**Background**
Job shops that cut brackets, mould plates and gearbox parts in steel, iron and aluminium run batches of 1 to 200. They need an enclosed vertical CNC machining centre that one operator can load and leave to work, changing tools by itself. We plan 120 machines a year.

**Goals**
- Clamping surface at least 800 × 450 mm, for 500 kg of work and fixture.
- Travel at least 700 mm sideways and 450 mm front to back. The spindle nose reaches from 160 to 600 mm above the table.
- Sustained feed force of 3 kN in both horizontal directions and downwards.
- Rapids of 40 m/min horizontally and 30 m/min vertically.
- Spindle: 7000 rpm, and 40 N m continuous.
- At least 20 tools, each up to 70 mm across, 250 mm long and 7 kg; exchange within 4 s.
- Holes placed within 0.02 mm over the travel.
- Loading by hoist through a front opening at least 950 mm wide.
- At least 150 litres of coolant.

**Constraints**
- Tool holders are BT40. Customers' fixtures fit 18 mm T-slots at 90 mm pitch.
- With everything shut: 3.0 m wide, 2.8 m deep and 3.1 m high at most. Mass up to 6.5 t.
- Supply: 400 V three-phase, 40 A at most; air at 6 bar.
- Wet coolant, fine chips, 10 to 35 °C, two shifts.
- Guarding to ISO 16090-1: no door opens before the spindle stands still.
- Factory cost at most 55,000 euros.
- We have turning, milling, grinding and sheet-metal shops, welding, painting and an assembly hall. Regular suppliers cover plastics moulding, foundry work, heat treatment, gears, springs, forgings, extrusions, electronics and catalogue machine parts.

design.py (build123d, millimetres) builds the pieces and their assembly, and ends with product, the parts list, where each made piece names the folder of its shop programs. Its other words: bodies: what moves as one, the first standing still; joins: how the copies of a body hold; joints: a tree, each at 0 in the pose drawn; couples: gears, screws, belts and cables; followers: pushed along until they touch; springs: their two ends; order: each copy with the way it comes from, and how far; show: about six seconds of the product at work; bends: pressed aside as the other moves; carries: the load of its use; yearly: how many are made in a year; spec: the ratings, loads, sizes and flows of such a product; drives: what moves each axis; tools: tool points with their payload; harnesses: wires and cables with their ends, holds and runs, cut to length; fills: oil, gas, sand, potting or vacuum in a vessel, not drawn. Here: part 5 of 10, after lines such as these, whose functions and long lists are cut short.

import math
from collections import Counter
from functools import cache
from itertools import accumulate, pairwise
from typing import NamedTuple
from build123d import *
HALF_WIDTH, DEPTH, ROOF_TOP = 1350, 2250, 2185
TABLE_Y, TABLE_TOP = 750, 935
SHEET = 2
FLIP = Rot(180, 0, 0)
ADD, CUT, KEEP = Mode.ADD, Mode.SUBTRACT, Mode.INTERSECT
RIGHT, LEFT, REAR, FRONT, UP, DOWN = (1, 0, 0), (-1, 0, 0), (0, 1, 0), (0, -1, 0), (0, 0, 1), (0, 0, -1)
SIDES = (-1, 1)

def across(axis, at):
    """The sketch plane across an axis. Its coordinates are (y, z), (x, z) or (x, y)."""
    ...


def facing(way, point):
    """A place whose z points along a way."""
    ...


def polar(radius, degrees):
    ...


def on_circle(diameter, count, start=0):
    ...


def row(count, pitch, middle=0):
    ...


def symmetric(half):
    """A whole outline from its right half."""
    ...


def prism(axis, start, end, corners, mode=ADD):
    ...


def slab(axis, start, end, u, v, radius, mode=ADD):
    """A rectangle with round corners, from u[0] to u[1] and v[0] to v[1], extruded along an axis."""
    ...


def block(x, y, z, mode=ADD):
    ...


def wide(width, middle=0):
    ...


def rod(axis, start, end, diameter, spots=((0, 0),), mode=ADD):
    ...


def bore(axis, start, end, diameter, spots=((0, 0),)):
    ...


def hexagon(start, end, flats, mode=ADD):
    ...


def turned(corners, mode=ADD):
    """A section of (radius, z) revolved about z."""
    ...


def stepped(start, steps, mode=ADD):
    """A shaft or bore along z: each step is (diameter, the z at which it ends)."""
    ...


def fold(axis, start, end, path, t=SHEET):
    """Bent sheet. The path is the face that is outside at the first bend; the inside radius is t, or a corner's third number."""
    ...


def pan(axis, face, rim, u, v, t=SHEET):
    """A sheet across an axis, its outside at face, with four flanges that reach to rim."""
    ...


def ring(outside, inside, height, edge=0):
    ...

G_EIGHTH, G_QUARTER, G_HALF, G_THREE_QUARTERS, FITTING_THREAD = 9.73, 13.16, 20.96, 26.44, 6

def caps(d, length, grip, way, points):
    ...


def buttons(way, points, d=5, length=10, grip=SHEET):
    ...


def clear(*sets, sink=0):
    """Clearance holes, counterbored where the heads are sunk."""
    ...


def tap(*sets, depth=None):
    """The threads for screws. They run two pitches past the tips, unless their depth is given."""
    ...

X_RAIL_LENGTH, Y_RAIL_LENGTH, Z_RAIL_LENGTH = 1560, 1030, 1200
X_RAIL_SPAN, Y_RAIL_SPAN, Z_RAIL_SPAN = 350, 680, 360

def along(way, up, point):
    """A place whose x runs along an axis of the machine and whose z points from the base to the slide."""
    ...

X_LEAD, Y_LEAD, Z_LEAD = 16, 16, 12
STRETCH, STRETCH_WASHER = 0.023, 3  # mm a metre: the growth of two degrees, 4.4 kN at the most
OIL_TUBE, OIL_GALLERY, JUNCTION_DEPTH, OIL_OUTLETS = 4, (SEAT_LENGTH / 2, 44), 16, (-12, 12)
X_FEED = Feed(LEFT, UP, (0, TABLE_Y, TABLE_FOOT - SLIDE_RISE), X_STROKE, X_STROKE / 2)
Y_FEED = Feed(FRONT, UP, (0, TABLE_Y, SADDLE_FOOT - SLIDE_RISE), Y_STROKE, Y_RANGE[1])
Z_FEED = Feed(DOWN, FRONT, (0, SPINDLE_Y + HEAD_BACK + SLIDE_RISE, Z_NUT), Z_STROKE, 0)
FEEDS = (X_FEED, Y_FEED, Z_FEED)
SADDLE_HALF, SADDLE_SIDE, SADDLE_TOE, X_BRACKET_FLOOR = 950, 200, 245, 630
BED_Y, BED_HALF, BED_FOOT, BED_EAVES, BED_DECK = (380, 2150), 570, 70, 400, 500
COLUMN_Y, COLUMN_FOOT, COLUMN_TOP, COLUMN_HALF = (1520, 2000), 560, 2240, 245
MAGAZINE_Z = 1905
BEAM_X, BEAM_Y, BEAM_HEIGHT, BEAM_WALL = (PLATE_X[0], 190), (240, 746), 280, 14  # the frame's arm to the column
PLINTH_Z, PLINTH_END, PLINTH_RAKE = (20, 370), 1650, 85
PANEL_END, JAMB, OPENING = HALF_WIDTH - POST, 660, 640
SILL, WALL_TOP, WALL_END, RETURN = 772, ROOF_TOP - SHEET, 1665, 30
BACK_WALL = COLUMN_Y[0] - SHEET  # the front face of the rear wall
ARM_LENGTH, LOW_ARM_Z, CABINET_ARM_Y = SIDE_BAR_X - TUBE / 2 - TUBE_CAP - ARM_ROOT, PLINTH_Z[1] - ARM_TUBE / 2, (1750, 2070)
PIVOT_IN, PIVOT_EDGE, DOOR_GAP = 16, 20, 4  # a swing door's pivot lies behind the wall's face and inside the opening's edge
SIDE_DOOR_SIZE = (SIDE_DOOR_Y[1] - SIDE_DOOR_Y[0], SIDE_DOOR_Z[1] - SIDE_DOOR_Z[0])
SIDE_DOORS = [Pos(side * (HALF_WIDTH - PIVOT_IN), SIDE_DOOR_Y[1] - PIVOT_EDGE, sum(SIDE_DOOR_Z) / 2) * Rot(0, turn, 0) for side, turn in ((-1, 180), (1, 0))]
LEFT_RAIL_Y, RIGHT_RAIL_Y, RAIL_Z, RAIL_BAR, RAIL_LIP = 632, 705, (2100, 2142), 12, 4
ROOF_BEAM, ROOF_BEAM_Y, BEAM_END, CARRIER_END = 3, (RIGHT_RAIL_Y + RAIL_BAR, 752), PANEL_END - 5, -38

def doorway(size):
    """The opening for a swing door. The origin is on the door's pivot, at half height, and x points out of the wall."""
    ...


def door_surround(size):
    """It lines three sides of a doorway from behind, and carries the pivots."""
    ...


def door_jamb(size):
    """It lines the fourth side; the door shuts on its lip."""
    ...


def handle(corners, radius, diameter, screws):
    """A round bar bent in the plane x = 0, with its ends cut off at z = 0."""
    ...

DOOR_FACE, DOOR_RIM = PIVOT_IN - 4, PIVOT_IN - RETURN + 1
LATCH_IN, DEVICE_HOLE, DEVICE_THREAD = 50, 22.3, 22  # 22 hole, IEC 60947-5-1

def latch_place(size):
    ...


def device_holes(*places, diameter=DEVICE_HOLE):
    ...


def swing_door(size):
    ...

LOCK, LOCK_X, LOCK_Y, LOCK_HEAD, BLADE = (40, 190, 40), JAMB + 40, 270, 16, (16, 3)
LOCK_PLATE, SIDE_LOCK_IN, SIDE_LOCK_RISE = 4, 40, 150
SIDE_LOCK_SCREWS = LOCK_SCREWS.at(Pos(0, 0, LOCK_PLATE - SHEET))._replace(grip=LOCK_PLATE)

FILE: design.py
@cache
def make_lock_plate():
    with BuildPart() as plate:
        slab("Z", *wide(LOCK_PLATE), (-LOCK[0] / 2, SIDE_LOCK_IN + 10), (-LOCK_HEAD, LOCK[1] - LOCK_HEAD), 3)
        clear(SIDE_LOCK_SCREWS.at(Pos(0, 0, -LOCK_PLATE / 2)))
    return plate.part


@cache
def make_lock_blade():
    door, face = SIDE_LOCK_IN + DOOR_FACE - SHEET, BLADE[1] / 2
    with BuildPart() as blade:
        fold("Y", *wide(BLADE[0]), [(-8, face), (door, face), (door, -50)], BLADE[1])
        block(wide(8), wide(8), wide(BLADE[1]), CUT)  # the eye for the bolt
    return blade.part


# ---------------------------------------------------------------- console; its origin is the middle of the lower front edge
CONSOLE_WIDTH, CONSOLE_HEIGHT, CONSOLE_DEPTH, CONSOLE_OUT = 506, 677, 160, 180
CONSOLE = Pos(934, -CONSOLE_OUT, 1155)
CONSOLE_X = wide(CONSOLE_WIDTH)
CHIN_DEPTH, CHIN_HEIGHT = 100, 145  # the back slopes in toward the bottom
CONSOLE_PIVOT, CONSOLE_SWING, STOP_RADIUS, PIVOT_D, PIVOT_GAP = (CONSOLE_X[0] + 60, 55), 90, 42, 36, 5
STOP_ANGLE, STOP_SLOT, DOUBLER = 22, 13.5, 8  # the head of a screw in the floor's doubler runs in a slot of the corbel
CONSOLE_STOP = tuple(p + q for p, q in zip(CONSOLE_PIVOT, polar(STOP_RADIUS, STOP_ANGLE)))
CANOPY_Z, CANOPY_R = (CONSOLE_HEIGHT + 3, WALL_TOP - 4 - CONSOLE.position.Z), 50
CORBEL_X, CORBEL_KNEE, CORBEL_FOOT = (CONSOLE_X[0], CONSOLE_X[0] + 122), -110, -232
CORBEL_SLOPE = [(0, CORBEL_KNEE), (0, CORBEL_FOOT), (CONSOLE_OUT - 12, CORBEL_FOOT)]
HOLSTER_LENGTH, HOLSTER_TILT, HOLSTER_HOLE = 92, 15, 36
POCKET, POCKET_Z, POCKET_R, POCKET_DEPTH = (362, 86), 67, 20, 60
PANEL_WIDTH, CONTROL_HEIGHT, OPERATOR_HEIGHT, OPERATOR_PLATE = 436, 224, 252, 3
CONTROL = facing(FRONT, (0, 0, 524))
OPERATOR = facing(FRONT, (0, -OPERATOR_PLATE, 281))  # on the plate's face
DESK = CONSOLE * OPERATOR
CONSOLE_HANDLE, GRIP_SPAN = facing(RIGHT, (CONSOLE_X[1], 20, 252)), 200
DATA_PORT, CONSOLE_LOCK = facing(RIGHT, (CONSOLE_X[1], 62, 540)), facing(RIGHT, (CONSOLE_X[1], 50, 128))
KEY_BOARD_X, KEY_BOARD_Y, KEY_BOARD_GAP, KEY_CAP, KEY_WEB = (-100, 198), (-104, 50), 8, (17, 14), 1


def key_grid(columns, rows):
    return [(x, y) for y in rows for x in columns]


JOG_KEYS, SIDE_KEYS = key_grid(row(3, 28, -47), row(3, 24, -55)), key_grid(row(3, 30, 146), row(4, 24, -52))
YELLOW_KEYS = [JOG_KEYS[4]]
RED_KEYS = key_grid(row(3, 31, 51), [20]) + [SIDE_KEYS[4], SIDE_KEYS[10]]
WHITE_KEYS = [spot for spot in key_grid(row(5, 20, -47), row(2, 20, 21)) + JOG_KEYS + key_grid(row(3, 29, 49), row(3, 24, -55)) + SIDE_KEYS + key_grid([176], row(2, 24, 26))
              if spot not in YELLOW_KEYS + RED_KEYS]
STOP_BUTTON = Pos(-160, 8)
CYCLE_BUTTONS, POWER_BUTTONS = [Pos(x, -62) for x in wide(43, -157)], [Pos(x, 73) for x in wide(43, -157)]
SELECTORS, KEY_SWITCH = [Pos(x, 70) for x in (-55, 27, 91, 154)], Pos(130, 20)
SMALL_HOLE, SMALL_THREAD = 16.2, 16  # 16 hole
STANDOFFS, LAMINATE = key_grid(row(3, 133, 59), (-97, -2)), 2
KEY_BOARD, KEY_SWITCH_WAY = Pos(0, 0, -OPERATOR_PLATE - KEY_BOARD_GAP - LAMINATE), 26

CONSOLE_HOOD_SCREWS = buttons(REAR, [(x, CONSOLE_OUT + SHEET, z) for x in wide(400) for z in (CANOPY_Z[0] + 18, CANOPY_Z[1] - 18)])
CONSOLE_BRACKET_SCREWS = buttons(REAR, [(x, CONSOLE_OUT + SHEET, z) for x in wide(60, sum(CORBEL_X) / 2) for z in (-40, -190)])
CONSOLE_BACK_SCREWS = buttons(REAR, [(x, CONSOLE_DEPTH, z) for x in wide(CONSOLE_WIDTH - 26) for z in wide(440, 410)], length=8)
CONTROL_SCREWS = buttons(UP, [(x, y, 4) for x in wide(PANEL_WIDTH - 12) for y in wide(CONTROL_HEIGHT - 12)], 4, 10, 4)
OPERATOR_SCREWS = buttons(UP, [(x, y, 0) for x in wide(PANEL_WIDTH - 12) for y in wide(OPERATOR_HEIGHT - 12)], 4, 10, OPERATOR_PLATE)
KEY_BOARD_SCREWS = caps(3, 8, LAMINATE, DOWN, [(*p, 0) for p in STANDOFFS])
GRIP_SCREWS = buttons(DOWN, [(0, y, -SHEET) for y in wide(GRIP_SPAN)], 6, 12)
DATA_PORT_SCREWS = buttons(DOWN, [(0, y, -SHEET) for y in wide(84)], 4, 10)
CONSOLE_STOP_SCREWS = caps(8, 16, SHEET, DOWN, [(*CONSOLE_STOP, 0)])


def make_console_shell():
    back, lip = CONSOLE_DEPTH - SHEET, 24
    with BuildPart() as shell:
        fold("Z", 2 * SHEET, CONSOLE_HEIGHT - 2 * SHEET, [(CONSOLE_X[0] + lip, back), (CONSOLE_X[0], back), (CONSOLE_X[0], 0), (CONSOLE_X[1], 0), (CONSOLE_X[1], back), (CONSOLE_X[1] - lip, back)])
        prism("X", *CONSOLE_X, [(CHIN_DEPTH - 6, 0), (back, 0), (back, CHIN_HEIGHT + 6), (back - 2 * SHEET, CHIN_HEIGHT + 6), (back - 2 * SHEET, CHIN_HEIGHT)], CUT)
        fold("X", *wide(CONSOLE_WIDTH - 4 * SHEET), [(CHIN_DEPTH - 4, 0), (0, 0), (0, CONSOLE_HEIGHT), (back, CONSOLE_HEIGHT)])
        slab("Y", 0, SHEET, wide(POCKET[0]), wide(POCKET[1], POCKET_Z), POCKET_R, CUT)
        for place, height in ((CONTROL, CONTROL_HEIGHT), (OPERATOR, OPERATOR_HEIGHT)):
            slab("Y", 0, SHEET, wide(PANEL_WIDTH - 26), wide(height - 26, place.position.Z), 3, CUT)
        bore("Z", 0, CONSOLE_HEIGHT, PIVOT_D + 0.2, [CONSOLE_PIVOT])
        bore("Z", 0, SHEET, 12, [(WHEEL_GLAND.position.X, WHEEL_GLAND.position.Y)])
        device_holes(DATA_PORT, diameter=40)
        device_holes(CONSOLE_LOCK, diameter=SMALL_HOLE)
        clear(GRIP_SCREWS.at(CONSOLE_HANDLE), DATA_PORT_SCREWS.at(DATA_PORT), CONSOLE_STOP_SCREWS)
        tap(CONSOLE_BACK_SCREWS, CONTROL_SCREWS.at(CONTROL), OPERATOR_SCREWS.at(OPERATOR))
    return shell.part


def make_console_doubler():  # welded on the floor, round the lower pivot
    with BuildPart() as doubler:
        slab("Z", SHEET, SHEET + DOUBLER, (CONSOLE_X[0] + 8, CONSOLE_X[0] + 128), (8, CHIN_DEPTH - 14), 6)
        bore("Z", SHEET, SHEET + DOUBLER, PIVOT_D + 1, [CONSOLE_PIVOT])
        tap(CONSOLE_STOP_SCREWS)
    return doubler.part


def make_console_back():
    with BuildPart() as back:
        fold("X", *wide(CONSOLE_WIDTH - 4), [(CHIN_DEPTH, 0), (CONSOLE_DEPTH, CHIN_HEIGHT), (CONSOLE_DEPTH, CONSOLE_HEIGHT)])
        clear(CONSOLE_BACK_SCREWS)
    return back.part


def make_console_pocket():
    with BuildPart() as pocket:
        pan("Y", POCKET_DEPTH, SHEET, wide(POCKET[0] + 8), wide(POCKET[1] + 8, POCKET_Z))
    return pocket.part


def make_console_canopy():
    with BuildPart() as canopy:
        fold("X", *wide(CONSOLE_WIDTH - 2 * SHEET),
             [(CONSOLE_OUT, CANOPY_Z[0] + RETURN), (CONSOLE_OUT, CANOPY_Z[0]), (0, CANOPY_Z[0]), (0, CANOPY_Z[1], CANOPY_R), (CONSOLE_OUT, CANOPY_Z[1]), (CONSOLE_OUT, CANOPY_Z[1] - RETURN)])
        bore("Z", CANOPY_Z[0], CANOPY_Z[0] + SHEET, PIVOT_D + 0.2, [CONSOLE_PIVOT])
        tap(CONSOLE_HOOD_SCREWS)
    return canopy.part


@cache
def make_canopy_cheek():
    with BuildPart() as cheek:
        prism("X", *wide(SHEET), [(CONSOLE_OUT, CANOPY_Z[0], 4), (0, CANOPY_Z[0], 4), (0, CANOPY_Z[1], CANOPY_R + SHEET), (CONSOLE_OUT, CANOPY_Z[1], 4)])
    return cheek.part


def make_console_corbel():
    with BuildPart() as corbel:
        fold("Z", CORBEL_FOOT, -PIVOT_GAP - SHEET, [(CORBEL_X[0], 2 * SHEET), (CORBEL_X[0], CONSOLE_OUT), (CORBEL_X[1] - SHEET, CONSOLE_OUT)])
        prism("X", *CORBEL_X, CORBEL_SLOPE, CUT)
        tap(CONSOLE_BRACKET_SCREWS)
    return corbel.part


def make_corbel_cheek():
    with BuildPart() as cheek:
        block((CORBEL_X[1] - SHEET, CORBEL_X[1]), (2 * SHEET, CONSOLE_OUT), (CORBEL_FOOT, -PIVOT_GAP - SHEET))
        prism("X", *CORBEL_X, CORBEL_SLOPE, CUT)
    return cheek.part


def make_gun_holster():
    """The corbel's top and front; its tab takes an air gun and a wash gun."""
    down, out = polar(HOLSTER_LENGTH, HOLSTER_TILT)
    tab = Pos(sum(CORBEL_X) / 2, 0, CORBEL_KNEE) * Rot(90 - HOLSTER_TILT, 0, 0)
    width, end = CORBEL_X[1] - CORBEL_X[0], math.degrees(0.25 / STOP_RADIUS)
    with BuildPart() as holster:
        fold("X", *CORBEL_X, [(CONSOLE_OUT, -PIVOT_GAP), (0, -PIVOT_GAP), (0, CORBEL_KNEE), (-out, CORBEL_KNEE - down)])
        with BuildSketch(Plane(tab)):
            with Locations((0, 15 - HOLSTER_LENGTH)):
                Rectangle(width, 30)
            RectangleRounded(width, 2 * HOLSTER_LENGTH, 28, mode=CUT)
            with Locations(*[(x, 32 - HOLSTER_LENGTH) for x in wide(60)]):
                Circle(HOLSTER_HOLE / 2)
        extrude(amount=2 * SHEET, both=True, mode=CUT)
        with BuildSketch(across("Z", -PIVOT_GAP)):  # the stop screw's slot
            SlotArc(CenterArc(CONSOLE_PIVOT, STOP_RADIUS, STOP_ANGLE - end, 2 * end - CONSOLE_SWING, mode=Mode.PRIVATE), STOP_SLOT)
        extrude(amount=-SHEET, dir=UP, mode=CUT)
        bore("Z", -PIVOT_GAP - SHEET, -PIVOT_GAP, 26, [CONSOLE_PIVOT])
    return holster.part


CONSOLE_PIVOTS = [Pos(*CONSOLE_PIVOT, -PIVOT_GAP), Pos(*CONSOLE_PIVOT, CANOPY_Z[0] + SHEET + PIVOT_GAP) * FLIP]


@cache
def make_console_pivot():  # hollow, for the cables
    with BuildPart() as pivot:
        stepped(0, [(55, PIVOT_GAP), (PIVOT_D, 18)])
        chamfer(pivot.edges().sort_by(Axis.Z)[-1], 1)
        bore("Z", 0, 18, 28)
    return pivot.part


def make_console_washer():
    return ring(55, PIVOT_D + 0.2, CANOPY_Z[0] - CONSOLE_HEIGHT - 0.1)


SCREEN_X, SCREEN_Y = (-204, 46), (-90, 106)
KEYPAD_COLUMNS, KEYPAD_ROWS = row(6, 21, 148), row(9, 18.7, 3)


def make_control_case():
    with BuildPart() as case:
        slab("Z", 0, 4, wide(PANEL_WIDTH), wide(CONTROL_HEIGHT), 3)
        block(wide(PANEL_WIDTH - 30), wide(CONTROL_HEIGHT - 30), (-70, 0))
        block(SCREEN_X, SCREEN_Y, (2, 4), CUT)
        block(wide(1.5, 75), wide(CONTROL_HEIGHT), (2.5, 4), CUT)  # the joint between display and keyboard
        for y in ((-36, 26), (30, 90)):  # flaps over the card and USB slots
            slab("Z", 4, 5.5, (52, 70), y, 2)
        clear(CONTROL_SCREWS)
    return case.part


def make_control_screen():
    with BuildPart() as screen:
        block(*[(low + 1, high - 1) for low, high in (SCREEN_X, SCREEN_Y)], (2, 4.5))
        block(wide(211, sum(SCREEN_X) / 2), wide(158, sum(SCREEN_Y) / 2), (4, 4.5), CUT)
    return screen.part


def make_control_keys(light):
    """The light or the dark keys of the keyboard, each set on its own mat."""
    spots = [(x, y) for j, y in enumerate(KEYPAD_ROWS) for i, x in enumerate(KEYPAD_COLUMNS) if (j == 8 or j > 4 and i > 2 or j < 3 and i == 0) == light]
    mat = (4, 4.3) if light else (4.3, 4.6)
    with BuildPart() as keys:
        block(wide(128, 148), wide(172, 3), mat)
        with BuildSketch(across("Z", mat[0])):
            with Locations(*spots):
                RectangleRounded(17, 14, 2)
        extrude(amount=7.5 - mat[0])
        if not light:
            add(make_control_keys(True), mode=CUT)
    return keys.part


def make_operator_plate():
    with BuildPart() as plate:
        with BuildSketch():
            RectangleRounded(PANEL_WIDTH, OPERATOR_HEIGHT, 3)
            with Locations(*WHITE_KEYS, *YELLOW_KEYS, *RED_KEYS):
                RectangleRounded(KEY_CAP[0] + 0.6, KEY_CAP[1] + 0.6, 2, mode=CUT)
        extrude(amount=-OPERATOR_PLATE)
        device_holes(STOP_BUTTON, *CYCLE_BUTTONS)
        device_holes(*POWER_BUTTONS, *SELECTORS, KEY_SWITCH, diameter=SMALL_HOLE)
        bore("Z", -OPERATOR_PLATE, 0, 3, STANDOFFS)
        clear(OPERATOR_SCREWS)
    return plate.part


def make_key_caps():
    """One rubber mat carries the white caps. Each is hollow, with a plunger over its switch on the board."""
    web = (-OPERATOR_PLATE - KEY_WEB, -OPERATOR_PLATE)
    with BuildPart() as keys:
        slab("Z", *web, *[(min(spots) - 13, max(spots) + 13) for spots in zip(*WHITE_KEYS)], 3)
        with BuildSketch(across("Z", web[0])):
            with Locations(*YELLOW_KEYS, *RED_KEYS):
                RectangleRounded(KEY_CAP[0] + 2, KEY_CAP[1] + 2, 1)
        extrude(amount=KEY_WEB, mode=CUT)
        bore("Z", *web, 8, STANDOFFS)
        bore("Z", *web, KEY_SWITCH_WAY, [(KEY_SWITCH.position.X, KEY_SWITCH.position.Y)])
        with BuildSketch(across("Z", web[1])):
            with Locations(*WHITE_KEYS):
                RectangleRounded(*KEY_CAP, 2)
        extrude(amount=OPERATOR_PLATE + 3)
        with BuildSketch(across("Z", web[0])):
            with Locations(*WHITE_KEYS):
                RectangleRounded(KEY_CAP[0] - 3, KEY_CAP[1] - 3, 1)
                Circle(2.5, mode=CUT)
        extrude(amount=KEY_WEB + OPERATOR_PLATE, mode=CUT)
    return keys.part


def make_key_board():
    with BuildPart() as board:
        slab("Z", 0, LAMINATE, KEY_BOARD_X, KEY_BOARD_Y, 3)
        device_holes(KEY_SWITCH, diameter=KEY_SWITCH_WAY)
        clear(KEY_BOARD_SCREWS)
    return board.part


@cache
def make_standoff():
    with BuildPart() as standoff:
        hexagon(-KEY_BOARD_GAP, 0, 5.5)
        rod("Z", 0, OPERATOR_PLATE, 3)
        bore("Z", -KEY_BOARD_GAP, -1, 3)
    return standoff.part


@cache
def make_panel_key():
    with BuildPart() as key:
        block(wide(12), wide(12), (-OPERATOR_PLATE - KEY_BOARD_GAP, -4))
        slab("Z", -4, 3, wide(KEY_CAP[0]), wide(KEY_CAP[1]), 2)
    return key.part


@cache
def make_device_body(thread, bezel):
    """The barrel and bezel of a button or switch; a nut holds it from behind."""
    with BuildPart() as body:
        stepped(-38, [(thread - 2, -14), (thread, 0), (bezel, 4)])
    return body.part


@cache
def make_round_cap(diameter):
    with BuildPart() as cap:
        turned([(0, 4), (diameter / 2, 4), (diameter / 2, 13, 2), (0, 13)])
    return cap.part


@cache
def make_square_cap():
    with BuildPart() as cap:
        slab("Z", 4, 9, wide(30), wide(20), 2)
    return cap.part


def make_mushroom():
    with BuildPart() as head:
        turned([(0, 4), (13, 4), (13, 20), (26, 20), (26, 31, 6), (0, 35)])
    return head.part


@cache
def make_selector_knob():
    with BuildPart() as knob:
        turned([(0, 4), (14, 4), (12, 14), (0, 14)])
        slab("Z", 14, 24, wide(7), wide(24), 3)
    return knob.part


@cache
def make_lock_key():
    """A key in its lock, with the spare hanging from it."""
    with BuildPart() as key:
        rod("Z", 4, 6, 12)
        prism("X", *wide(2), [(-4, 6), (4, 6), (4, 12), (11, 16, 3), (11, 32, 6), (-30, 32, 6), (-34, 26), (-58, 26), (-58, 19), (-34, 19), (-30, 13, 3), (-4, 12)])
        bore("X", *wide(2), 10, [(-2, 23), (-18, 23)])
    return key.part


def make_console_handle():
    return handle(symmetric([(GRIP_SPAN / 2, -5), (GRIP_SPAN / 2, 58)]), 24, 16, GRIP_SCREWS)


def make_data_port():
    with BuildPart() as port:
        slab("Z", 0, 18, wide(80), wide(104), 5)
        slab("Z", 18, 26, wide(72), wide(96), 5)  # the flap
        rod("X", *wide(76), 9, [(50, 21)])
        block(wide(30), (-56, -46), (18, 24))
        tap(DATA_PORT_SCREWS)
    return port.part


WHEEL_GLAND, WHEEL_CABLE, WHEEL_WRAP = facing(DOWN, (234, 60, 0)), 6, 7.6
HANDWHEEL, HANDWHEEL_SIZE = CONSOLE * facing(LEFT, (CORBEL_X[0], 120, -85)), (68, 134, 36)  # parked on the corbel's left side, beside the opening
JAMB_CLIP, CLIP_RISE = facing(FRONT, (JAMB + 12, 0, 820)), 7


def make_jamb_clip():
    with BuildPart() as clip:
        slab("Z", 0, 1.5, wide(19), wide(19), 2)
        prism("Y", *wide(10), symmetric([(6.5, 0), (6.5, 2 * CLIP_RISE, 6)]))
        bore("Y", *wide(10), WHEEL_WRAP, [(0, CLIP_RISE)])
        block(wide(4), wide(10), (CLIP_RISE, 2 * CLIP_RISE), CUT)
    return clip.part


def make_handwheel_case():
    width, length, depth = HANDWHEEL_SIZE
    with BuildPart() as case:
        slab("Z", 3, depth, wide(width), wide(length), 12)
        rod("Z", depth, depth + 12, 18, [(x, -42) for x in wide(34)])  # the selectors
    return case.part


def make_handwheel_magnet():
    with BuildPart() as magnet:
        slab("Z", 0, 3, wide(50), wide(90), 4)
    return magnet.part


def make_handwheel_dial():
    face = HANDWHEEL_SIZE[2]
    with BuildPart() as dial:
        rod("Z", face, face + 14, 60, [(0, 26)])
        rod("Z", face + 14, face + 28, 9, [(20, 26)])
    return dial.part


def make_cable_gland():
    with BuildPart() as gland:
        stepped(-8, [(12, 0), (15, 8)])
        hexagon(0, 3, 15)
        bore("Z", -8, 8, WHEEL_WRAP)
    return gland.part


def make_air_outlet():
    with BuildPart() as outlet:
        stepped(-8, [(G_QUARTER, 0), (16, 26)])
        hexagon(0, 6, 19)
        for turn in (-65, 65, 180):
            with Locations(Pos(0, 0, 17) * Rot(0, 0, turn) * Rot(-90, 0, 0)):
                Cylinder(7, 28, align=(Align.CENTER, Align.CENTER, Align.MIN))
    return outlet.part


CABINET_X, CABINET_Y, CABINET_DECK = (600, HALF_WIDTH), (WALL_END + 4, DEPTH), 3
CABINET_DOOR_SIZE, BASE_VENT_Z = (670, 1320), 640
CABINET_DOOR = Pos(sum(CABINET_X) / 2 - CABINET_DOOR_SIZE[0] / 2 + PIVOT_EDGE, DEPTH - PIVOT_IN, (SILL + ROOF_TOP) / 2) * Rot(0, 0, 90)
SWING_DOORS = [(door, SIDE_DOOR_SIZE) for door in SIDE_DOORS] + [(CABINET_DOOR, CABINET_DOOR_SIZE)]
LATCHES = [door * latch_place(size) for door, size in SWING_DOORS]
CABINET_INSIDE = ((CABINET_X[0] + SHEET, CABINET_X[1] - SHEET), (CABINET_Y[0] + SHEET, DEPTH - SHEET))
MOUNT_X, MOUNT_Z, MOUNT_Y = wide(600, sum(CABINET_X) / 2), (850, 2110), CABINET_Y[0] + 24
SERVO_DRIVE, SPINDLE_DRIVE = (110, 260, 200), (170, 330, 230)
SERVO_DRIVES, SPINDLE_DRIVE_AT = [facing(REAR, (x, MOUNT_Y, 1850)) for x in row(3, 125, 1070)], facing(REAR, (780, MOUNT_Y, 1885))
COOLER, COOLER_SIZE = facing(LEFT, (CABINET_X[0], 2080, 1780)), (280, 600, 130)
ISOLATOR, ISOLATOR_BLOCK = facing(LEFT, (CABINET_X[0], 2170, 1300)), (62, 76, 70)
BEACON = Pos(680, 1760, ROOF_TOP)
LAMP = Pos(900, 1150, WALL_TOP) * FLIP
MAGAZINE_DRIVE, MAGAZINE_DRIVE_AT = (70, 170, 150), facing(REAR, (1050, MOUNT_Y, 1520))
CONTACTOR, CONTACTOR_AT = (90, 110, 86), facing(REAR, (1180, MOUNT_Y, 1520))
RESISTOR, RESISTOR_AT = (70, 190, 60), facing(REAR, (765, MOUNT_Y, 1515))
IO_UNIT, IO_UNIT_AT, IO_ROWS = (130, 170, 70), facing(REAR, (880, MOUNT_Y, 1520)), row(4, 32)
VALVE_BLOCK, VALVES, VALVE_FACE = Pos(0, COLUMN_Y[1], 1930), row(3, 30), 63  # for the pot cylinder, the air blast and the tool release
OILER, AIR_UNIT = Pos(-245, COLUMN_Y[1], 960), Pos(-140, COLUMN_Y[1], 1340)

CABINET_FOOT_SCREWS = caps(8, 16, CABINET_DECK, UP, [(x, y, PLINTH_Z[1] + CABINET_DECK) for y in CABINET_ARM_Y for x in (680, 1220)])
CABINET_SCREWS = buttons(UP, [(x, y, SILL + CABINET_DECK) for x in wide(600, sum(CABINET_X) / 2) for y in (1780, 2160)], 6, 12, 3)
BASE_COVER_SCREWS = buttons(REAR, [(x, DEPTH, z) for x in wide(716, sum(CABINET_X) / 2) for z in (420, 720)])
MOUNT_SCREWS = buttons(REAR, [(x, CABINET_Y[0] + 2 * SHEET, z) for x in (MOUNT_X[0] - 16, MOUNT_X[1] + 16) for z in row(3, 560, sum(MOUNT_Z) / 2)], length=8)
COOLER_SCREWS = buttons(DOWN, [(x, y, -SHEET) for x in wide(COOLER_SIZE[0] - 30) for y in wide(COOLER_SIZE[1] - 40)], 6, 12)
BEACON_SCREWS = caps(4, 12, 6, UP, [(*p, 6) for p in on_circle(58, 3)])
LAMP_SCREWS = buttons(UP, [(x, y, 4) for x in wide(92) for y in wide(530)], length=8, grip=4)
OILER_SCREWS = buttons(REAR, [(x, 3, 0) for x in wide(222)], grip=3)
VALVE_SCREWS = buttons(REAR, [(x, 3, 0) for x in wide(130)], grip=3)
AIR_UNIT_SCREWS = buttons(REAR, [(x, 3, 0) for x in wide(150)], grip=3)


def drive_screws(size):
    """One at each corner; narrow units have two, on a diagonal."""
    corners = [(x, y, 3) for x in wide(size[0] - 18) for y in wide(size[1] - 15)]
    return buttons(UP, corners if size[0] > SERVO_DRIVE[0] else corners[::3], grip=3)


def make_cabinet_shell():
    with BuildPart() as shell:
        fold("Z", SILL + 1, ROOF_TOP, [(CABINET_X[0], DEPTH), (CABINET_X[0], CABINET_Y[0]), (CABINET_X[1], CABINET_Y[0]), (CABINET_X[1], DEPTH)])
        for z in wide(340, COOLER.position.Z):  # air to and from the heat exchanger
            slab("X", CABINET_X[0], CABINET_X[0] + SHEET, wide(200, COOLER.position.Y), wide(120, z), 8, CUT)
        device_holes(ISOLATOR)
        gland_holes()
        clear(COOLER_SCREWS.at(COOLER))
        tap(MOUNT_SCREWS)
    return shell.part


def cabinet_deck(z, back=0):
    slab("Z", z, z + CABINET_DECK, CABINET_INSIDE[0], (CABINET_INSIDE[1][0], CABINET_INSIDE[1][1] - back), SHEET)


CABLE_WAY = (wide(300, sum(CABINET_X) / 2), (1720, 1800))


def make_cabinet_top():
    with BuildPart() as top:
        cabinet_deck(ROOF_TOP - CABINET_DECK)
        bore("Z", ROOF_TOP - CABINET_DECK, ROOF_TOP, 16, [(BEACON.position.X, BEACON.position.Y)])
        tap(BEACON_SCREWS.at(BEACON))
    return top.part


def make_cabinet_floor():
    with BuildPart() as floor:
        cabinet_deck(SILL)
        slab("Z", SILL, SILL + CABINET_DECK, *CABLE_WAY, 20, CUT)
        clear(CABINET_SCREWS)
    return floor.part


def make_cabinet_frame():  # its origin is the door's
    with BuildPart() as frame:
        block((PIVOT_IN - SHEET, PIVOT_IN), wide(CABINET_X[1] - CABINET_X[0] - 2 * SHEET, PIVOT_EDGE - CABINET_DOOR_SIZE[0] / 2), wide(ROOF_TOP - SILL - 2))
        doorway(CABINET_DOOR_SIZE)
    return frame.part


def make_cabinet_door_surround():
    return door_surround(CABINET_DOOR_SIZE)


def make_cabinet_door_jamb():
    return door_jamb(CABINET_DOOR_SIZE)


def make_cabinet_door():
    with BuildPart() as door:
        swing_door(CABINET_DOOR_SIZE)
    return door.part


def make_cabinet_base():
    back = DEPTH - SHEET
    with BuildPart() as base:
        fold("Z", PLINTH_Z[1], SILL - 1, [(CABINET_X[0] + RETURN, back), (CABINET_X[0], back), (CABINET_X[0], CABINET_Y[0]), (CABINET_X[1], CABINET_Y[0]), (CABINET_X[1], back), (CABINET_X[1] - RETURN, back)])
        tap(BASE_COVER_SCREWS)
    return base.part


def make_base_top():
    with BuildPart() as top:
        cabinet_deck(SILL - CABINET_DECK, SHEET)
        slab("Z", SILL - CABINET_DECK, SILL, *CABLE_WAY, 20, CUT)
        tap(CABINET_SCREWS)
    return top.part


def make_base_floor():
    with BuildPart() as floor:
        cabinet_deck(PLINTH_Z[1], SHEET)
        clear(CABINET_FOOT_SCREWS)
        tap(TRANSFORMER_SCREWS.at(TRANSFORMER))
    return floor.part


def make_base_cover():
    with BuildPart() as cover:
        slab("Y", DEPTH - SHEET, DEPTH, CABINET_INSIDE[0], (PLINTH_Z[1], SILL - 1), 3)
        with BuildSketch(across("Y", DEPTH)):
            with Locations((sum(CABINET_X) / 2, BASE_VENT_Z)), GridLocations(130, 20, 4, 6):
                SlotOverall(110, 6)
        extrude(amount=SHEET, mode=CUT)
        clear(BASE_COVER_SCREWS)
    return cover.part


def make_filter_mat():  # behind the base cover's slots
    with BuildPart() as mat:
        block(wide(540, sum(CABINET_X) / 2), (DEPTH - SHEET - 10, DEPTH - SHEET), wide(150, BASE_VENT_Z))
    return mat.part


def make_mounting_plate():
    wall, under = CABINET_INSIDE[1][0], MOUNT_Y - SHEET
    with BuildPart() as plate:
        fold("Z", *MOUNT_Z, [(MOUNT_X[0] - 28, wall), (MOUNT_X[0], wall), (MOUNT_X[0], under), (MOUNT_X[1], under), (MOUNT_X[1], wall), (MOUNT_X[1] + 28, wall)])
        clear(MOUNT_SCREWS)
        tap(drive_screws(SERVO_DRIVE).at(*SERVO_DRIVES), drive_screws(SPINDLE_DRIVE).at(SPINDLE_DRIVE_AT), drive_screws(MAGAZINE_DRIVE).at(MAGAZINE_DRIVE_AT), drive_screws(CONTACTOR).at(CONTACTOR_AT))
        tap(drive_screws(RESISTOR).at(RESISTOR_AT), drive_screws(IO_UNIT).at(IO_UNIT_AT), HAT_RAIL_SCREWS.at(*HAT_RAILS), DUCT_SCREWS.at(*DUCTS.values()), TRUNK_SCREWS.at(*TRUNKS), EARTH_BAR_SCREWS.at(EARTH_BAR))
    return plate.part


@cache
def make_drive(size):
    width, height, depth = size
    with BuildPart() as drive:
        block(wide(width), wide(height), (0, 3))
        slab("Z", 3, depth - 12, wide(width), wide(height - 32), 4)
        for y in row(3, height / 4):  # power, motor and encoder terminals
            block(wide(20, width / 4), wide(height / 5, y), (depth - 12, depth))
        for x in row(6, width / 7):  # the heat sink
            block(wide(width / 12, x), wide(height - 32), (8, 55), CUT)
        clear(drive_screws(size))
    return drive.part


def make_heat_exchanger():
    width, height, depth = COOLER_SIZE
    with BuildPart() as cooler:
        slab("Z", 0, depth, wide(width), wide(height), 8)
        with Locations(*[(0, y, depth) for y in wide(340)]), GridLocations(1, 18, 1, 8):
            Box(200, 8, 8, mode=CUT)
        tap(COOLER_SCREWS)
    return cooler.part


def make_isolator_body():
    """It comes through the wall from inside, and its nut is under the handle."""
    with BuildPart() as body:
        slab("Z", -SHEET - ISOLATOR_BLOCK[2], -SHEET, wide(ISOLATOR_BLOCK[0]), wide(ISOLATOR_BLOCK[1]), 4)
        rod("Z", -SHEET, 6, DEVICE_THREAD)
        block(wide(6), wide(6), (6, 22))
    return body.part


def make_isolator_handle():
    with BuildPart() as knob:
        stepped(0.5, [(66, 4), (48, 14)])
        slab("Z", 14, 34, wide(14), wide(60), 5)
        bore("Z", 0, 7, 34)
        block(wide(5.98), wide(5.98), (7, 22), CUT)
        bore("X", *wide(14), 7, [(21, 24)])  # for a padlock
    return knob.part


def make_beacon():
    with BuildPart() as beacon:
        stepped(0, [(70, 6), (22, 60), (48, 95), *[step for z in (135, 177, 219) for step in ((50, z), (46, z + 2))]])
        clear(BEACON_SCREWS)
    return beacon.part


def make_work_lamp():
    with BuildPart() as lamp:
        rod("Y", *wide(650), 70, [(0, 47)])
        for y in wide(530):
            block(wide(106), wide(20, y), (0, 4))
            block(wide(40), wide(20, y), (4, 25))
        clear(LAMP_SCREWS)
    return lamp.part


def make_way_oiler():
    with BuildPart() as oiler:
        block(wide(240), (0, 3), wide(40))
        slab("Z", -160, 0, wide(200), (3, 140), 12)  # tank
        slab("Z", 0, 110, (-95, 40), (3, 130), 8)  # motor and timer
        rod("Z", 0, 25, 40, [(70, 90)])  # filler
        clear(OILER_SCREWS)
    return oiler.part


def make_air_unit():
    with BuildPart() as unit:
        block(wide(170), (0, 3), wide(40))
        slab("Z", -25, 25, wide(120), (3, 68), 6)
        rod("Z", -115, -25, 44, [(x, 41) for x in wide(66)])  # bowls
        rod("Z", 25, 84, 40, [(-33, 41)])  # regulator
        rod("Y", 68, 90, 40, [(-33, 0)])  # gauge
        rod("Z", 25, 70, 27, [(33, 41)])  # pressure switch
        slab("Z", -22, 50, (-100, -60), (20, 62), 5)  # lockable dump valve
        rod("X", -128, -100, 12, [(41, 0)])  # the plug for the shop's air line
        clear(AIR_UNIT_SCREWS)
    return unit.part


def make_contactor():
    width, height, depth = CONTACTOR
    with BuildPart() as contactor:
        block(wide(width), wide(height), (0, 3))
        for x in wide(width / 2):
            block(wide(width / 2 - 1, x), wide(height - 32), (3, depth - 20))
            block(wide(width / 2 - 1, x), wide(36), (depth - 20, depth))
        clear(drive_screws(CONTACTOR))
    return contactor.part


def make_io_unit():
    width, height, depth = IO_UNIT
    with BuildPart() as unit:
        block(wide(width), wide(height), (0, 3))
        slab("Z", 3, depth - 8, wide(width), wide(height - 32), 4)
        for y in IO_ROWS:
            block(wide(width - 20), wide(9, y), (depth - 8, depth))
        clear(drive_screws(IO_UNIT))
    return unit.part


def make_valve_block():
    with BuildPart() as valves:
        block(wide(150), (0, 3), wide(40))
        block(wide(110), (3, 28), wide(62))
        for x in VALVES:
            block(wide(22, x), (28, VALVE_FACE), wide(66))
            slab("Z", 33, 85, wide(22, x), (30, VALVE_FACE - 2), 3)  # coil
        clear(VALVE_SCREWS)
    return valves.part


# ---------------------------------------------------------------- switchgear on the mounting plate
# A unit's origin is the middle of its back; z points out of the plate and y down.
HAT, HAT_WALL, HAT_GAP, HAT_LENGTH, END_STOP = (35, 27, 7.5), 1, 2, 490, 8  # DIN rail 35 x 7.5
DUCT, DUCT_WALL, DUCT_SLOT, DUCT_PITCH, DUCT_LENGTH, DUCT_GATE, DUCT_BARB = (40, 80), 2, 8, 20, 510, 16, 0.5
MOUNT_MIDDLE = sum(MOUNT_X) / 2


def on_plate(x, z, height=0):
    return facing(REAR, (x, MOUNT_Y + height, z))


HAT_RAILS = [on_plate(MOUNT_MIDDLE, z) for z in (1055, 1275)]
DUCT_LEVELS = {"Earth duct": 950, "Power duct": 1160, "Control duct": 1390, "Drive duct": 1660}
DUCTS = {name: on_plate(MOUNT_MIDDLE, z) for name, z in DUCT_LEVELS.items()}
POWER_TRUNK, SIGNAL_TRUNK = wide(DUCT_LENGTH + DUCT[0] + 1, MOUNT_MIDDLE)
TRUNK_Z = (DUCT_LEVELS["Earth duct"] - 30, DUCT_LEVELS["Drive duct"] + 30)
TRUNK_LENGTH, TRUNKS = TRUNK_Z[1] - TRUNK_Z[0], [on_plate(x, sum(TRUNK_Z) / 2) * Rot(0, 0, -90) for x in (POWER_TRUNK, SIGNAL_TRUNK)]
EARTH_BAR, EARTH_BAR_SIZE, EARTH_WAYS = on_plate(850, 880), (240, 12, 36), row(10, 20)
TRANSFORMER, TRANSFORMER_SIZE = Pos(1000, 1760, PLINTH_Z[1] + CABINET_DECK), (150, 130, 160)
DOOR_STUD = CABINET_DOOR * facing(LEFT, (DOOR_FACE - SHEET, -90, -560))

HAT_RAIL_SCREWS = buttons(UP, [(x, 0, HAT_WALL) for x in wide(HAT_LENGTH - 140)], length=8, grip=HAT_WALL)
DUCT_SCREWS, TRUNK_SCREWS = (buttons(UP, [(x, 0, DUCT_WALL) for x in wide(length - 150)], length=8) for length in (DUCT_LENGTH, TRUNK_LENGTH))
EARTH_BAR_SCREWS = buttons(UP, [(x, 0, 4) for x in wide(EARTH_BAR_SIZE[0] - 14)], 6, 12, 4)
TRANSFORMER_SCREWS = buttons(UP, [(x, y, 3) for x in wide(122) for y in wide(110)], 6, 12, 3)
COLUMN_EARTH_SCREWS = buttons(REAR, [(130, COLUMN_Y[1], 960)], 6, 12, 0)


class Module(NamedTuple):
    """A unit that clips on a rail: its body, the nose that stands over the terminal screws."""
    width: float
    height: float
    shoulder: float
    depth: float
    poles: int
    lever: bool = False


FEED_BLOCK, MAIN_CONTACTOR, PUMP_CONTACTOR = Module(54, 90, 72, 76, 3), Module(55, 90, 80, 115, 3), Module(45, 78, 68, 92, 3)
THREE_POLES, TWO_POLES, MOTOR_BREAKER = Module(54, 85, 52, 76, 3, True), Module(36, 85, 52, 76, 2, True), Module(45, 90, 68, 80, 3, True)
SUPPLY, FUSE_BLOCK, SAFETY_UNIT = Module(60, 125, 116, 128, 5), Module(72, 90, 68, 80, 8), Module(90, 100, 100, 115, 12)


def side_by_side(rail, *units):
    """Where a row of (copy, module) stands, about the middle of its rail."""
    edges = list(accumulate([size.width for _, size in units], initial=-sum(size.width for _, size in units) / 2))
    return {copy: (rail * Pos(edge + size.width / 2, 0, 0), size) for (copy, size), edge in zip(units, edges)}


RAIL_ROWS = [
    side_by_side(HAT_RAILS[0], ("Feed block-1", FEED_BLOCK), ("Main contactor-1", MAIN_CONTACTOR), ("Feed block-2", FEED_BLOCK), ("Spindle breaker-1", THREE_POLES), ("Axis breaker-1", THREE_POLES),
                 ("Control breaker-1", TWO_POLES), ("Motor breaker-1", MOTOR_BREAKER), ("Motor breaker-2", MOTOR_BREAKER), ("Pump contactor-1", PUMP_CONTACTOR)),
    side_by_side(HAT_RAILS[1], ("Control breaker-2", TWO_POLES), ("Feed block-3", FEED_BLOCK), ("Power supply-1", SUPPLY), ("Fuse block-1", FUSE_BLOCK), ("Safety unit-1", SAFETY_UNIT))]
MODULES = RAIL_ROWS[0] | RAIL_ROWS[1]
END_STOPS = [rail * Pos(x, 0, 0) for rail, units in zip(HAT_RAILS, RAIL_ROWS) for x in wide(sum(size.width for _, size in units.values()) + END_STOP)]


def modules_of(piece):
    return [place * make_module(size) for copy, (place, size) in MODULES.items() if copy.startswith(piece)]


@cache
def make_hat_rail():
    brim, crown, high = HAT[0] / 2, HAT[1] / 2, HAT[2]
    with BuildPart() as rail:
        prism("X", *wide(HAT_LENGTH), symmetric([(crown, 0), (crown, high - HAT_WALL), (brim, high - HAT_WALL), (brim, high), (crown - HAT_WALL, high), (crown - HAT_WALL, HAT_WALL)]))
        clear(HAT_RAIL_SCREWS)
    return rail.part


def rail_foot(width):
    """The slot whose lips take the rail's flanges."""
    prism("X", *wide(width), symmetric([(HAT[0] / 2 - 1.5, 0), (HAT[0] / 2 - 1.5, HAT[2] - HAT_WALL), (HAT[0] / 2, HAT[2] - HAT_WALL), (HAT[0] / 2, HAT[2])]), CUT)


@cache
def make_module(size):
    nose = 45 if size.lever else size.height - 32
    with BuildPart() as unit:
        slab("X", *wide(size.width), wide(size.height), (HAT_GAP, size.shoulder), 2)
        slab("Z", size.shoulder, size.depth, wide(size.width - 1), wide(nose), 2)
        if size.lever:
            slab("X", *wide(size.width - 8), (-12, -4), (size.depth - 3, size.depth + 9), 2)
        bore("Z", size.shoulder - 5, size.shoulder, min(7, 0.6 * size.width / size.poles), key_grid(row(size.poles, size.width / size.poles), wide(size.height - 16)))  # terminal screws
        rail_foot(size.width)
    return unit.part


@cache
def make_end_stop():
    with BuildPart() as stop:
        prism("X", *wide(END_STOP), symmetric([(24, HAT_GAP), (24, 22), (10, 36)]))
        rail_foot(END_STOP)
    return stop.part


def slotted_duct(length, screws, gates):
    """gates: (place, side, width) where the fitter breaks fingers out for a bundle."""
    width, height = DUCT
    fingers = (14, height - 6)
    with BuildPart() as duct:
        block(wide(length), wide(width), (0, height))
        block(wide(length), wide(width - 2 * DUCT_WALL), (DUCT_WALL, height - DUCT_WALL), CUT)
        block(wide(length), wide(width - 2 * (DUCT_WALL + DUCT_BARB)), (DUCT_WALL, height), CUT)
        with Locations((0, 0, sum(fingers) / 2)), GridLocations(DUCT_PITCH, 1, length // DUCT_PITCH - 1, 1):
            Box(DUCT_SLOT, width, fingers[1] - fingers[0], mode=CUT)
        for x, side, gap in gates:
            block(wide(gap, x), (0, side * width), fingers, CUT)
        clear(screws)
    return duct.part


def make_duct(name):
    gates = [(end.x - MOUNT_MIDDLE, end.side, DUCT_GATE) for link in PANEL_LINKS for end in (link.start, link.end) if end.duct() == name]
    return slotted_duct(DUCT_LENGTH, DUCT_SCREWS, gates)


@cache
def make_trunk_duct():
    return slotted_duct(TRUNK_LENGTH, TRUNK_SCREWS, [(z - sum(TRUNK_Z) / 2, side, DUCT[0]) for z in DUCT_LEVELS.values() for side in SIDES])


@cache
def make_duct_lid(length):
    side, top, leg = DUCT[0] / 2, DUCT[1], DUCT[0] / 2 - DUCT_WALL - DUCT_BARB
    barb = [(leg - 1.2, top), (leg - 1.2, top - 5), (leg - 0.4, top - 5), (leg + DUCT_BARB, top - DUCT_WALL), (leg, top - DUCT_WALL), (leg, top)]
    with BuildPart() as lid:
        prism("X", *wide(length), symmetric([*barb, (side, top), (side, top + DUCT_WALL)]))
    return lid.part


def make_earth_bar():
    length, width, height = EARTH_BAR_SIZE
    with BuildPart() as bar:
        block(wide(length), wide(width), (0, EARTH_BAR_SCREWS.grip))
        block(wide(length - 32), wide(width), (0, height))
        block(wide(length - 48), wide(width), (0, height - 14), CUT)
        rod("Z", height, height + 3, 7, [(x, 0) for x in EARTH_WAYS])  # terminal screws
        clear(EARTH_BAR_SCREWS)
    return bar.part


def make_transformer():
    width, depth, height = TRANSFORMER_SIZE
    with BuildPart() as transformer:
        slab("Z", 0, TRANSFORMER_SCREWS.grip, wide(width), wide(depth), 5)
        block(wide(width), wide(76), (0, 130))  # core
        slab("Z", 30, 104, wide(96), wide(depth), 18)  # windings
        block(wide(120), (-34, 0), (130, height))  # terminals
        clear(TRANSFORMER_SCREWS)
    return transformer.part


def make_braking_resistor():
    width, height, depth = RESISTOR
    with BuildPart() as resistor:
        slab("Z", 0, 3, wide(width), wide(height), 3)
        block(wide(width), wide(height - 32), (0, depth))
        with Locations((0, 0, depth)), GridLocations(9, 1, 7, 1):  # fins
            Box(5, height, 20, mode=CUT)
        clear(drive_screws(RESISTOR))
    return resistor.part


def make_weld_stud():
    with BuildPart() as stud:
        stepped(0, [(7.5, 1), (6, 14)])
    return stud.part


# ---------------------------------------------------------------- cable ways
class Conduit(NamedTuple):
    bore: int
    outside: float
    thread: int = 0
    flats: int = 0

THIN, THICK, LOOP, HOSE, OIL = Conduit(17, 23.1, 32, 41), Conduit(32, 42.6, 50, 60), Conduit(40, 53), Conduit(12, 16), Conduit(2, OIL_TUBE)
CLAMP_WALL, GLAND_LENGTH = 4, 30


def clamp_place(conduit, foot, up, way):
    """A clamp's origin is on its conduit's axis, which is x."""
    return along(way, up, foot) * Pos(0, 0, conduit.outside / 2 + CLAMP_WALL)


def clamp_screws(conduit):
    return buttons(UP, [(0, conduit.outside / 2 + 11, -conduit.outside / 2)], grip=CLAMP_WALL)


SADDLE_CLAMP = clamp_place(THIN, (1020, TABLE_Y - 90, X_BRACKET_FLOOR), DOWN, FRONT)
BED_CLAMP = clamp_place(THIN, (BED_HALF, 1050, 385), RIGHT, FRONT)
DECK_CLAMP = clamp_place(THIN, (260, 1850, BED_DECK), UP, REAR)
TOP_CLAMP = clamp_place(THIN, (COLUMN_HALF, 1960, 2100), RIGHT, UP)
HEAD_CLAMP = clamp_place(LOOP, (Z_RAIL_SPAN / 2 + 65, 1384, 2130), RIGHT, DOWN)
LOOP_CLAMP = clamp_place(LOOP, (COLUMN_HALF, 1750, 1920), RIGHT, UP)
REAR_CLAMP, SERVICE_CLAMP = (clamp_place(THICK, (0, COLUMN_Y[1], z), REAR, LEFT) for z in (1635, 1045))
BEAM_CLAMP = clamp_place(THICK, (-400, 1780, MAGAZINE_Z - BEAM_HEIGHT / 2 + BEAM_WALL), UP, FRONT)
HEEL_CLAMP = clamp_place(THIN, (440, COLUMN_Y[1], 760), REAR, UP)
THIN_CLAMPS, THICK_CLAMPS = (SADDLE_CLAMP, BED_CLAMP, DECK_CLAMP, TOP_CLAMP, HEEL_CLAMP), (REAR_CLAMP, BEAM_CLAMP, SERVICE_CLAMP)
LOOP_CLAMPS, HOSE_CLAMPS = (HEAD_CLAMP, LOOP_CLAMP), [clamp_place(HOSE, (x, COLUMN_Y[1], z), REAR, way) for x, z, way in ((-250, 780, RIGHT), (190, 1200, UP))]
OIL_CLIPS = [*[clamp_place(OIL, feed.loop_end.position, feed.up, feed.way) for feed in FEEDS],
             *[clamp_place(OIL, Y_FEED.loop_end.position + Vector(0, y, 0), UP, FRONT) for y in (620, 1040)],
             clamp_place(OIL, (-430, COLUMN_Y[1], 760), REAR, DOWN), clamp_place(OIL, (-130, COLUMN_Y[1], 1120), REAR, DOWN)]
OIL_CLIP_SCREWS = clamp_screws(OIL).at(*OIL_CLIPS)
THIN_CLAMP_SCREWS, THICK_CLAMP_SCREWS = clamp_screws(THIN).at(*THIN_CLAMPS), clamp_screws(THICK).at(*THICK_CLAMPS)
LOOP_CLAMP_SCREWS, HOSE_CLAMP_SCREWS = clamp_screws(LOOP).at(*LOOP_CLAMPS), clamp_screws(HOSE).at(*HOSE_CLAMPS)
X_GLAND, Y_GLAND, Z_GLAND, HEAD_GLAND, CHANGER_GLAND = (facing(LEFT, (CABINET_X[0], y, z)) for y, z in ((1960, 1250), (2080, 1250), (1990, 1400), (1900, 1400), (2090, 1400)))
WALL_GLAND = facing(FRONT, (700, BACK_WALL, 450))
MAINS_GLAND, SERVICE_GLAND = (facing(LEFT, (CABINET_X[0], y, z)) for y, z in ((2170, 1100), (2140, 980)))
CORNER_GLAND, ROOF_GLAND = (facing(way, (1270, y, 2140)) for way, y in ((REAR, COLUMN_Y[0]), (FRONT, CABINET_Y[0])))
THIN_GLANDS, THICK_GLANDS = (X_GLAND, Y_GLAND, Z_GLAND, WALL_GLAND, MAINS_GLAND), (HEAD_GLAND, CHANGER_GLAND, SERVICE_GLAND, ROOF_GLAND, CORNER_GLAND)
GROMMET, GROMMETS = 32, [facing(FRONT, (930, 0, 2040)), facing(FRONT, (1280, BACK_WALL, 420))]
# The cables of console, door locks and lamp lie in the roof beam and in a trough on the right wall.
CABLE_TROUGH_X, CABLE_TROUGH_Y, CABLE_TROUGH_FLOOR = (HALF_WIDTH - 66, HALF_WIDTH - SHEET), (200, 1300), 2040
TROUGH_TIES = [along(REAR, UP, (sum(CABLE_TROUGH_X) / 2, y, CABLE_TROUGH_FLOOR + SHEET)) for y in (240, 680, 900, 1260)]
BEAM_TIE_PITCH = 390
BEAM_TIES = [along(RIGHT, UP, (x, ROOF_BEAM_Y[1] - 14, RAIL_Z[0] + ROOF_BEAM)) for x in row(7, BEAM_TIE_PITCH)]
TIE_MOUNTS = [CONSOLE * along(DOWN, RIGHT, (CONSOLE_X[0] + SHEET, 110, 480)), along(RIGHT, REAR, (1130, SHEET, 2050)),
              *[along(DOWN, LEFT, (CABINET_INSIDE[0][1], 1830, z)) for z in (1980, 1450)], along(DOWN, RIGHT, (CABINET_INSIDE[0][0], 1800, 1800)),
              *[along(FRONT, LEFT, (HALF_WIDTH - SHEET, y, 420)) for y in (1150, 400)],
              *[along(way, DOWN, (side * x, y, WALL_TOP)) for side in SIDES for way, x, y in ((FRONT, 1305, 570), (RIGHT, 1020, 485))], along(REAR, RIGHT, (CABINET_INSIDE[0][0], 2060, 870)),
              *[along(RIGHT, REAR, (x, BED_Y[1], 250)) for x in wide(800)], along(FRONT, RIGHT, (BED_HALF, 1910, 250)), along(LEFT, REAR, (-220, COLUMN_Y[1], 1110))]
TIE_SEAT = 6


def tie_slots(*places):
    """A pair of slots for a cable tie at each place."""
    with Locations(*places), GridLocations(1, 12, 1, 2):
        Box(8, 4, 8, mode=CUT)


@cache
def make_tie_mount():
    with BuildPart() as mount:
        slab("Z", 0, 1.5, wide(28), wide(28), 3)
        block(wide(14), wide(10), (0, TIE_SEAT))
        block(wide(6), wide(10), (1.5, TIE_SEAT - 2), CUT)
    return mount.part


@cache
def make_grommet():
    rim, hole = GROMMET / 2 + 4, GROMMET / 2 - 3
    with BuildPart() as grommet:
        turned([(hole, 3, 2), (rim, 3, 2), (rim, 0), (GROMMET / 2, 0), (GROMMET / 2, -SHEET), (GROMMET / 2 + 0.7, -SHEET), (GROMMET / 2 - 1, -SHEET - 3), (hole, -SHEET - 3, 1)])
    return grommet.part


def make_cable_trough():
    (inner, wall), floor = CABLE_TROUGH_X, CABLE_TROUGH_FLOOR
    with BuildPart() as trough:
        fold("Y", *CABLE_TROUGH_Y, [(inner, floor + 25), (inner, floor), (wall, floor), (wall, floor + 50)])
        tie_slots(*TROUGH_TIES)
    return trough.part


def gland_holes():
    device_holes(*THIN_GLANDS, diameter=THIN.thread + 0.5)
    device_holes(*THICK_GLANDS, diameter=THICK.thread + 0.5)


@cache
def make_conduit_clamp(conduit):
    half = conduit.outside / 2 + CLAMP_WALL
    with BuildPart() as clamp:
        prism("X", *wide(20), [(-half, -half), (half + 14, -half), (half + 14, CLAMP_WALL - half), (half, CLAMP_WALL - half), (half, half, half - 1), (-half, half, half - 1)])
        bore("X", *wide(20), conduit.outside)
        clear(clamp_screws(conduit))
    return clamp.part


@cache
def make_conduit_gland(conduit):
    with BuildPart() as gland:
        stepped(-10, [(conduit.thread, 0), (conduit.flats - 2, GLAND_LENGTH)])
        hexagon(0, 8, conduit.flats)
        bore("Z", -10, GLAND_LENGTH, conduit.outside)
    return gland.part


# ---------------------------------------------------------------- materials, finishes and bought units
IRON, STEEL, SHEET_STEEL, STAINLESS, ALUMINIUM = "cast iron GJL-300", "mild steel S235", "steel DC01", "stainless steel 304", "aluminium 6061-T6"
C45, ALLOY, CASE_STEEL, FREE_CUTTING, BALL_STEEL = "steel C45", "alloy steel 42CrMo4", "case-hardening steel 16MnCr5", "free-cutting steel 11SMnPb30", "bearing steel 100Cr6"
PALE, IVORY, SILVER, GREY, DARK, COAL = "#e2e3e2 paint", "#c9c8c0 paint", "#a6a7a9 paint", "#85868a paint", "#5f6168 paint", "#232326 paint"
CASTING, BLACK, WAY_COVER, APRON_FINISH = "#3c3d40 paint", "blackened steel", "#77747a stainless steel", "#565a50 stainless steel"

X_GUIDE = f"linear guide 35, rail {X_RAIL_LENGTH} long with two flanged blocks"
LARGE_GUIDE = f"linear guide 45, rail {Y_RAIL_LENGTH} (Y) or {Z_RAIL_LENGTH} (Z) long with two flanged blocks"
TABLE_SCREW, Z_SCREW = (f"ball screw 40 x {lead}, grade C3, thread {length}, fixed at both ends and stretched {STRETCH} a metre, with nut"
                        for lead, length in ((X_LEAD, f"{X_FEED.thread} (X) or {Y_FEED.thread} (Y)"), (Z_LEAD, Z_FEED.thread)))
SCREW_BEARING, DISC_BEARING = "ball screw support bearing set, 30 x 62 x 32, angular contact, matched back to back", "ball bearing 7010 AC, 50 x 80 x 16"
NOSE_BEARING, TAIL_BEARING = "spindle bearing 7014 C P4, 70 x 110 x 20", "spindle bearing 7012 C P4, 60 x 95 x 18"
SERVO = "feed servo motor 400 V 3 kW, 14.3 N m, to 3000 rpm, flange 130, absolute encoder"
BRAKED_SERVO = "feed servo motor 400 V 3 kW, 14.3 N m, to 3000 rpm, flange 130, absolute encoder, brake 24 V"
MAIN_MOTOR = "spindle servo motor 400 V 7.5/11 kW, 48/70 N m, 1500 to 8000 rpm, with encoder and fan"
INDEX_DRIVE, CAM_DRIVE = "magazine servo 230 V 400 W with brake, on a worm box 1:30, 100 rpm, 27 N m", "worm gear motor 400 V 550 W with brake, worm box 050 1:60, 24 rpm, 70 N m"
BOOSTER, TIPPER = "air-over-oil tool release cylinder, 25 kN at 6 bar, stroke 14, with two limit switches", "pneumatic cylinder ISO 15552, bore 50, stroke 125, with two reed switches"
RIGHT_COVER, LEFT_COVER = (f"telescopic way cover 547 x 185, {hand} hand, four boxes, travel 800" for hand in ("right", "left"))
FRONT_COVER, COLUMN_COVER = "telescopic way cover 940 x 165, three boxes, travel 500", "telescopic way cover 464 x 94, four boxes, travel 550"
NOZZLE, DOOR_LATCH = "jointed coolant nozzle with cock, G1/4", "quarter-turn door latch 22 with plate"
CNC = "CNC control 24 V 60 W, 10.4 inch screen with keyboard, 436 x 224"
EMERGENCY_STOP, GREEN_BUTTON, CYCLE_BUTTON = "mushroom stop button 22, 2 NC", "push button 22, green, 1 NO", "push button 22, green or red cap, 1 NO and 1 NC"
POWER_BUTTON, SELECTOR = "oblong push button 16, green or red cap, 1 NO and 1 NC", "coded rotary selector 16 with knob"
PULSE_WHEEL = "hand pulse generator 5 V, 100 steps a turn, with axis and step selectors, and a magnet on its back"
KEY_LOCK, MAIN_SWITCH = "key switch 16, 2 NO", "lockable main switch 400 V 40 A, three poles"
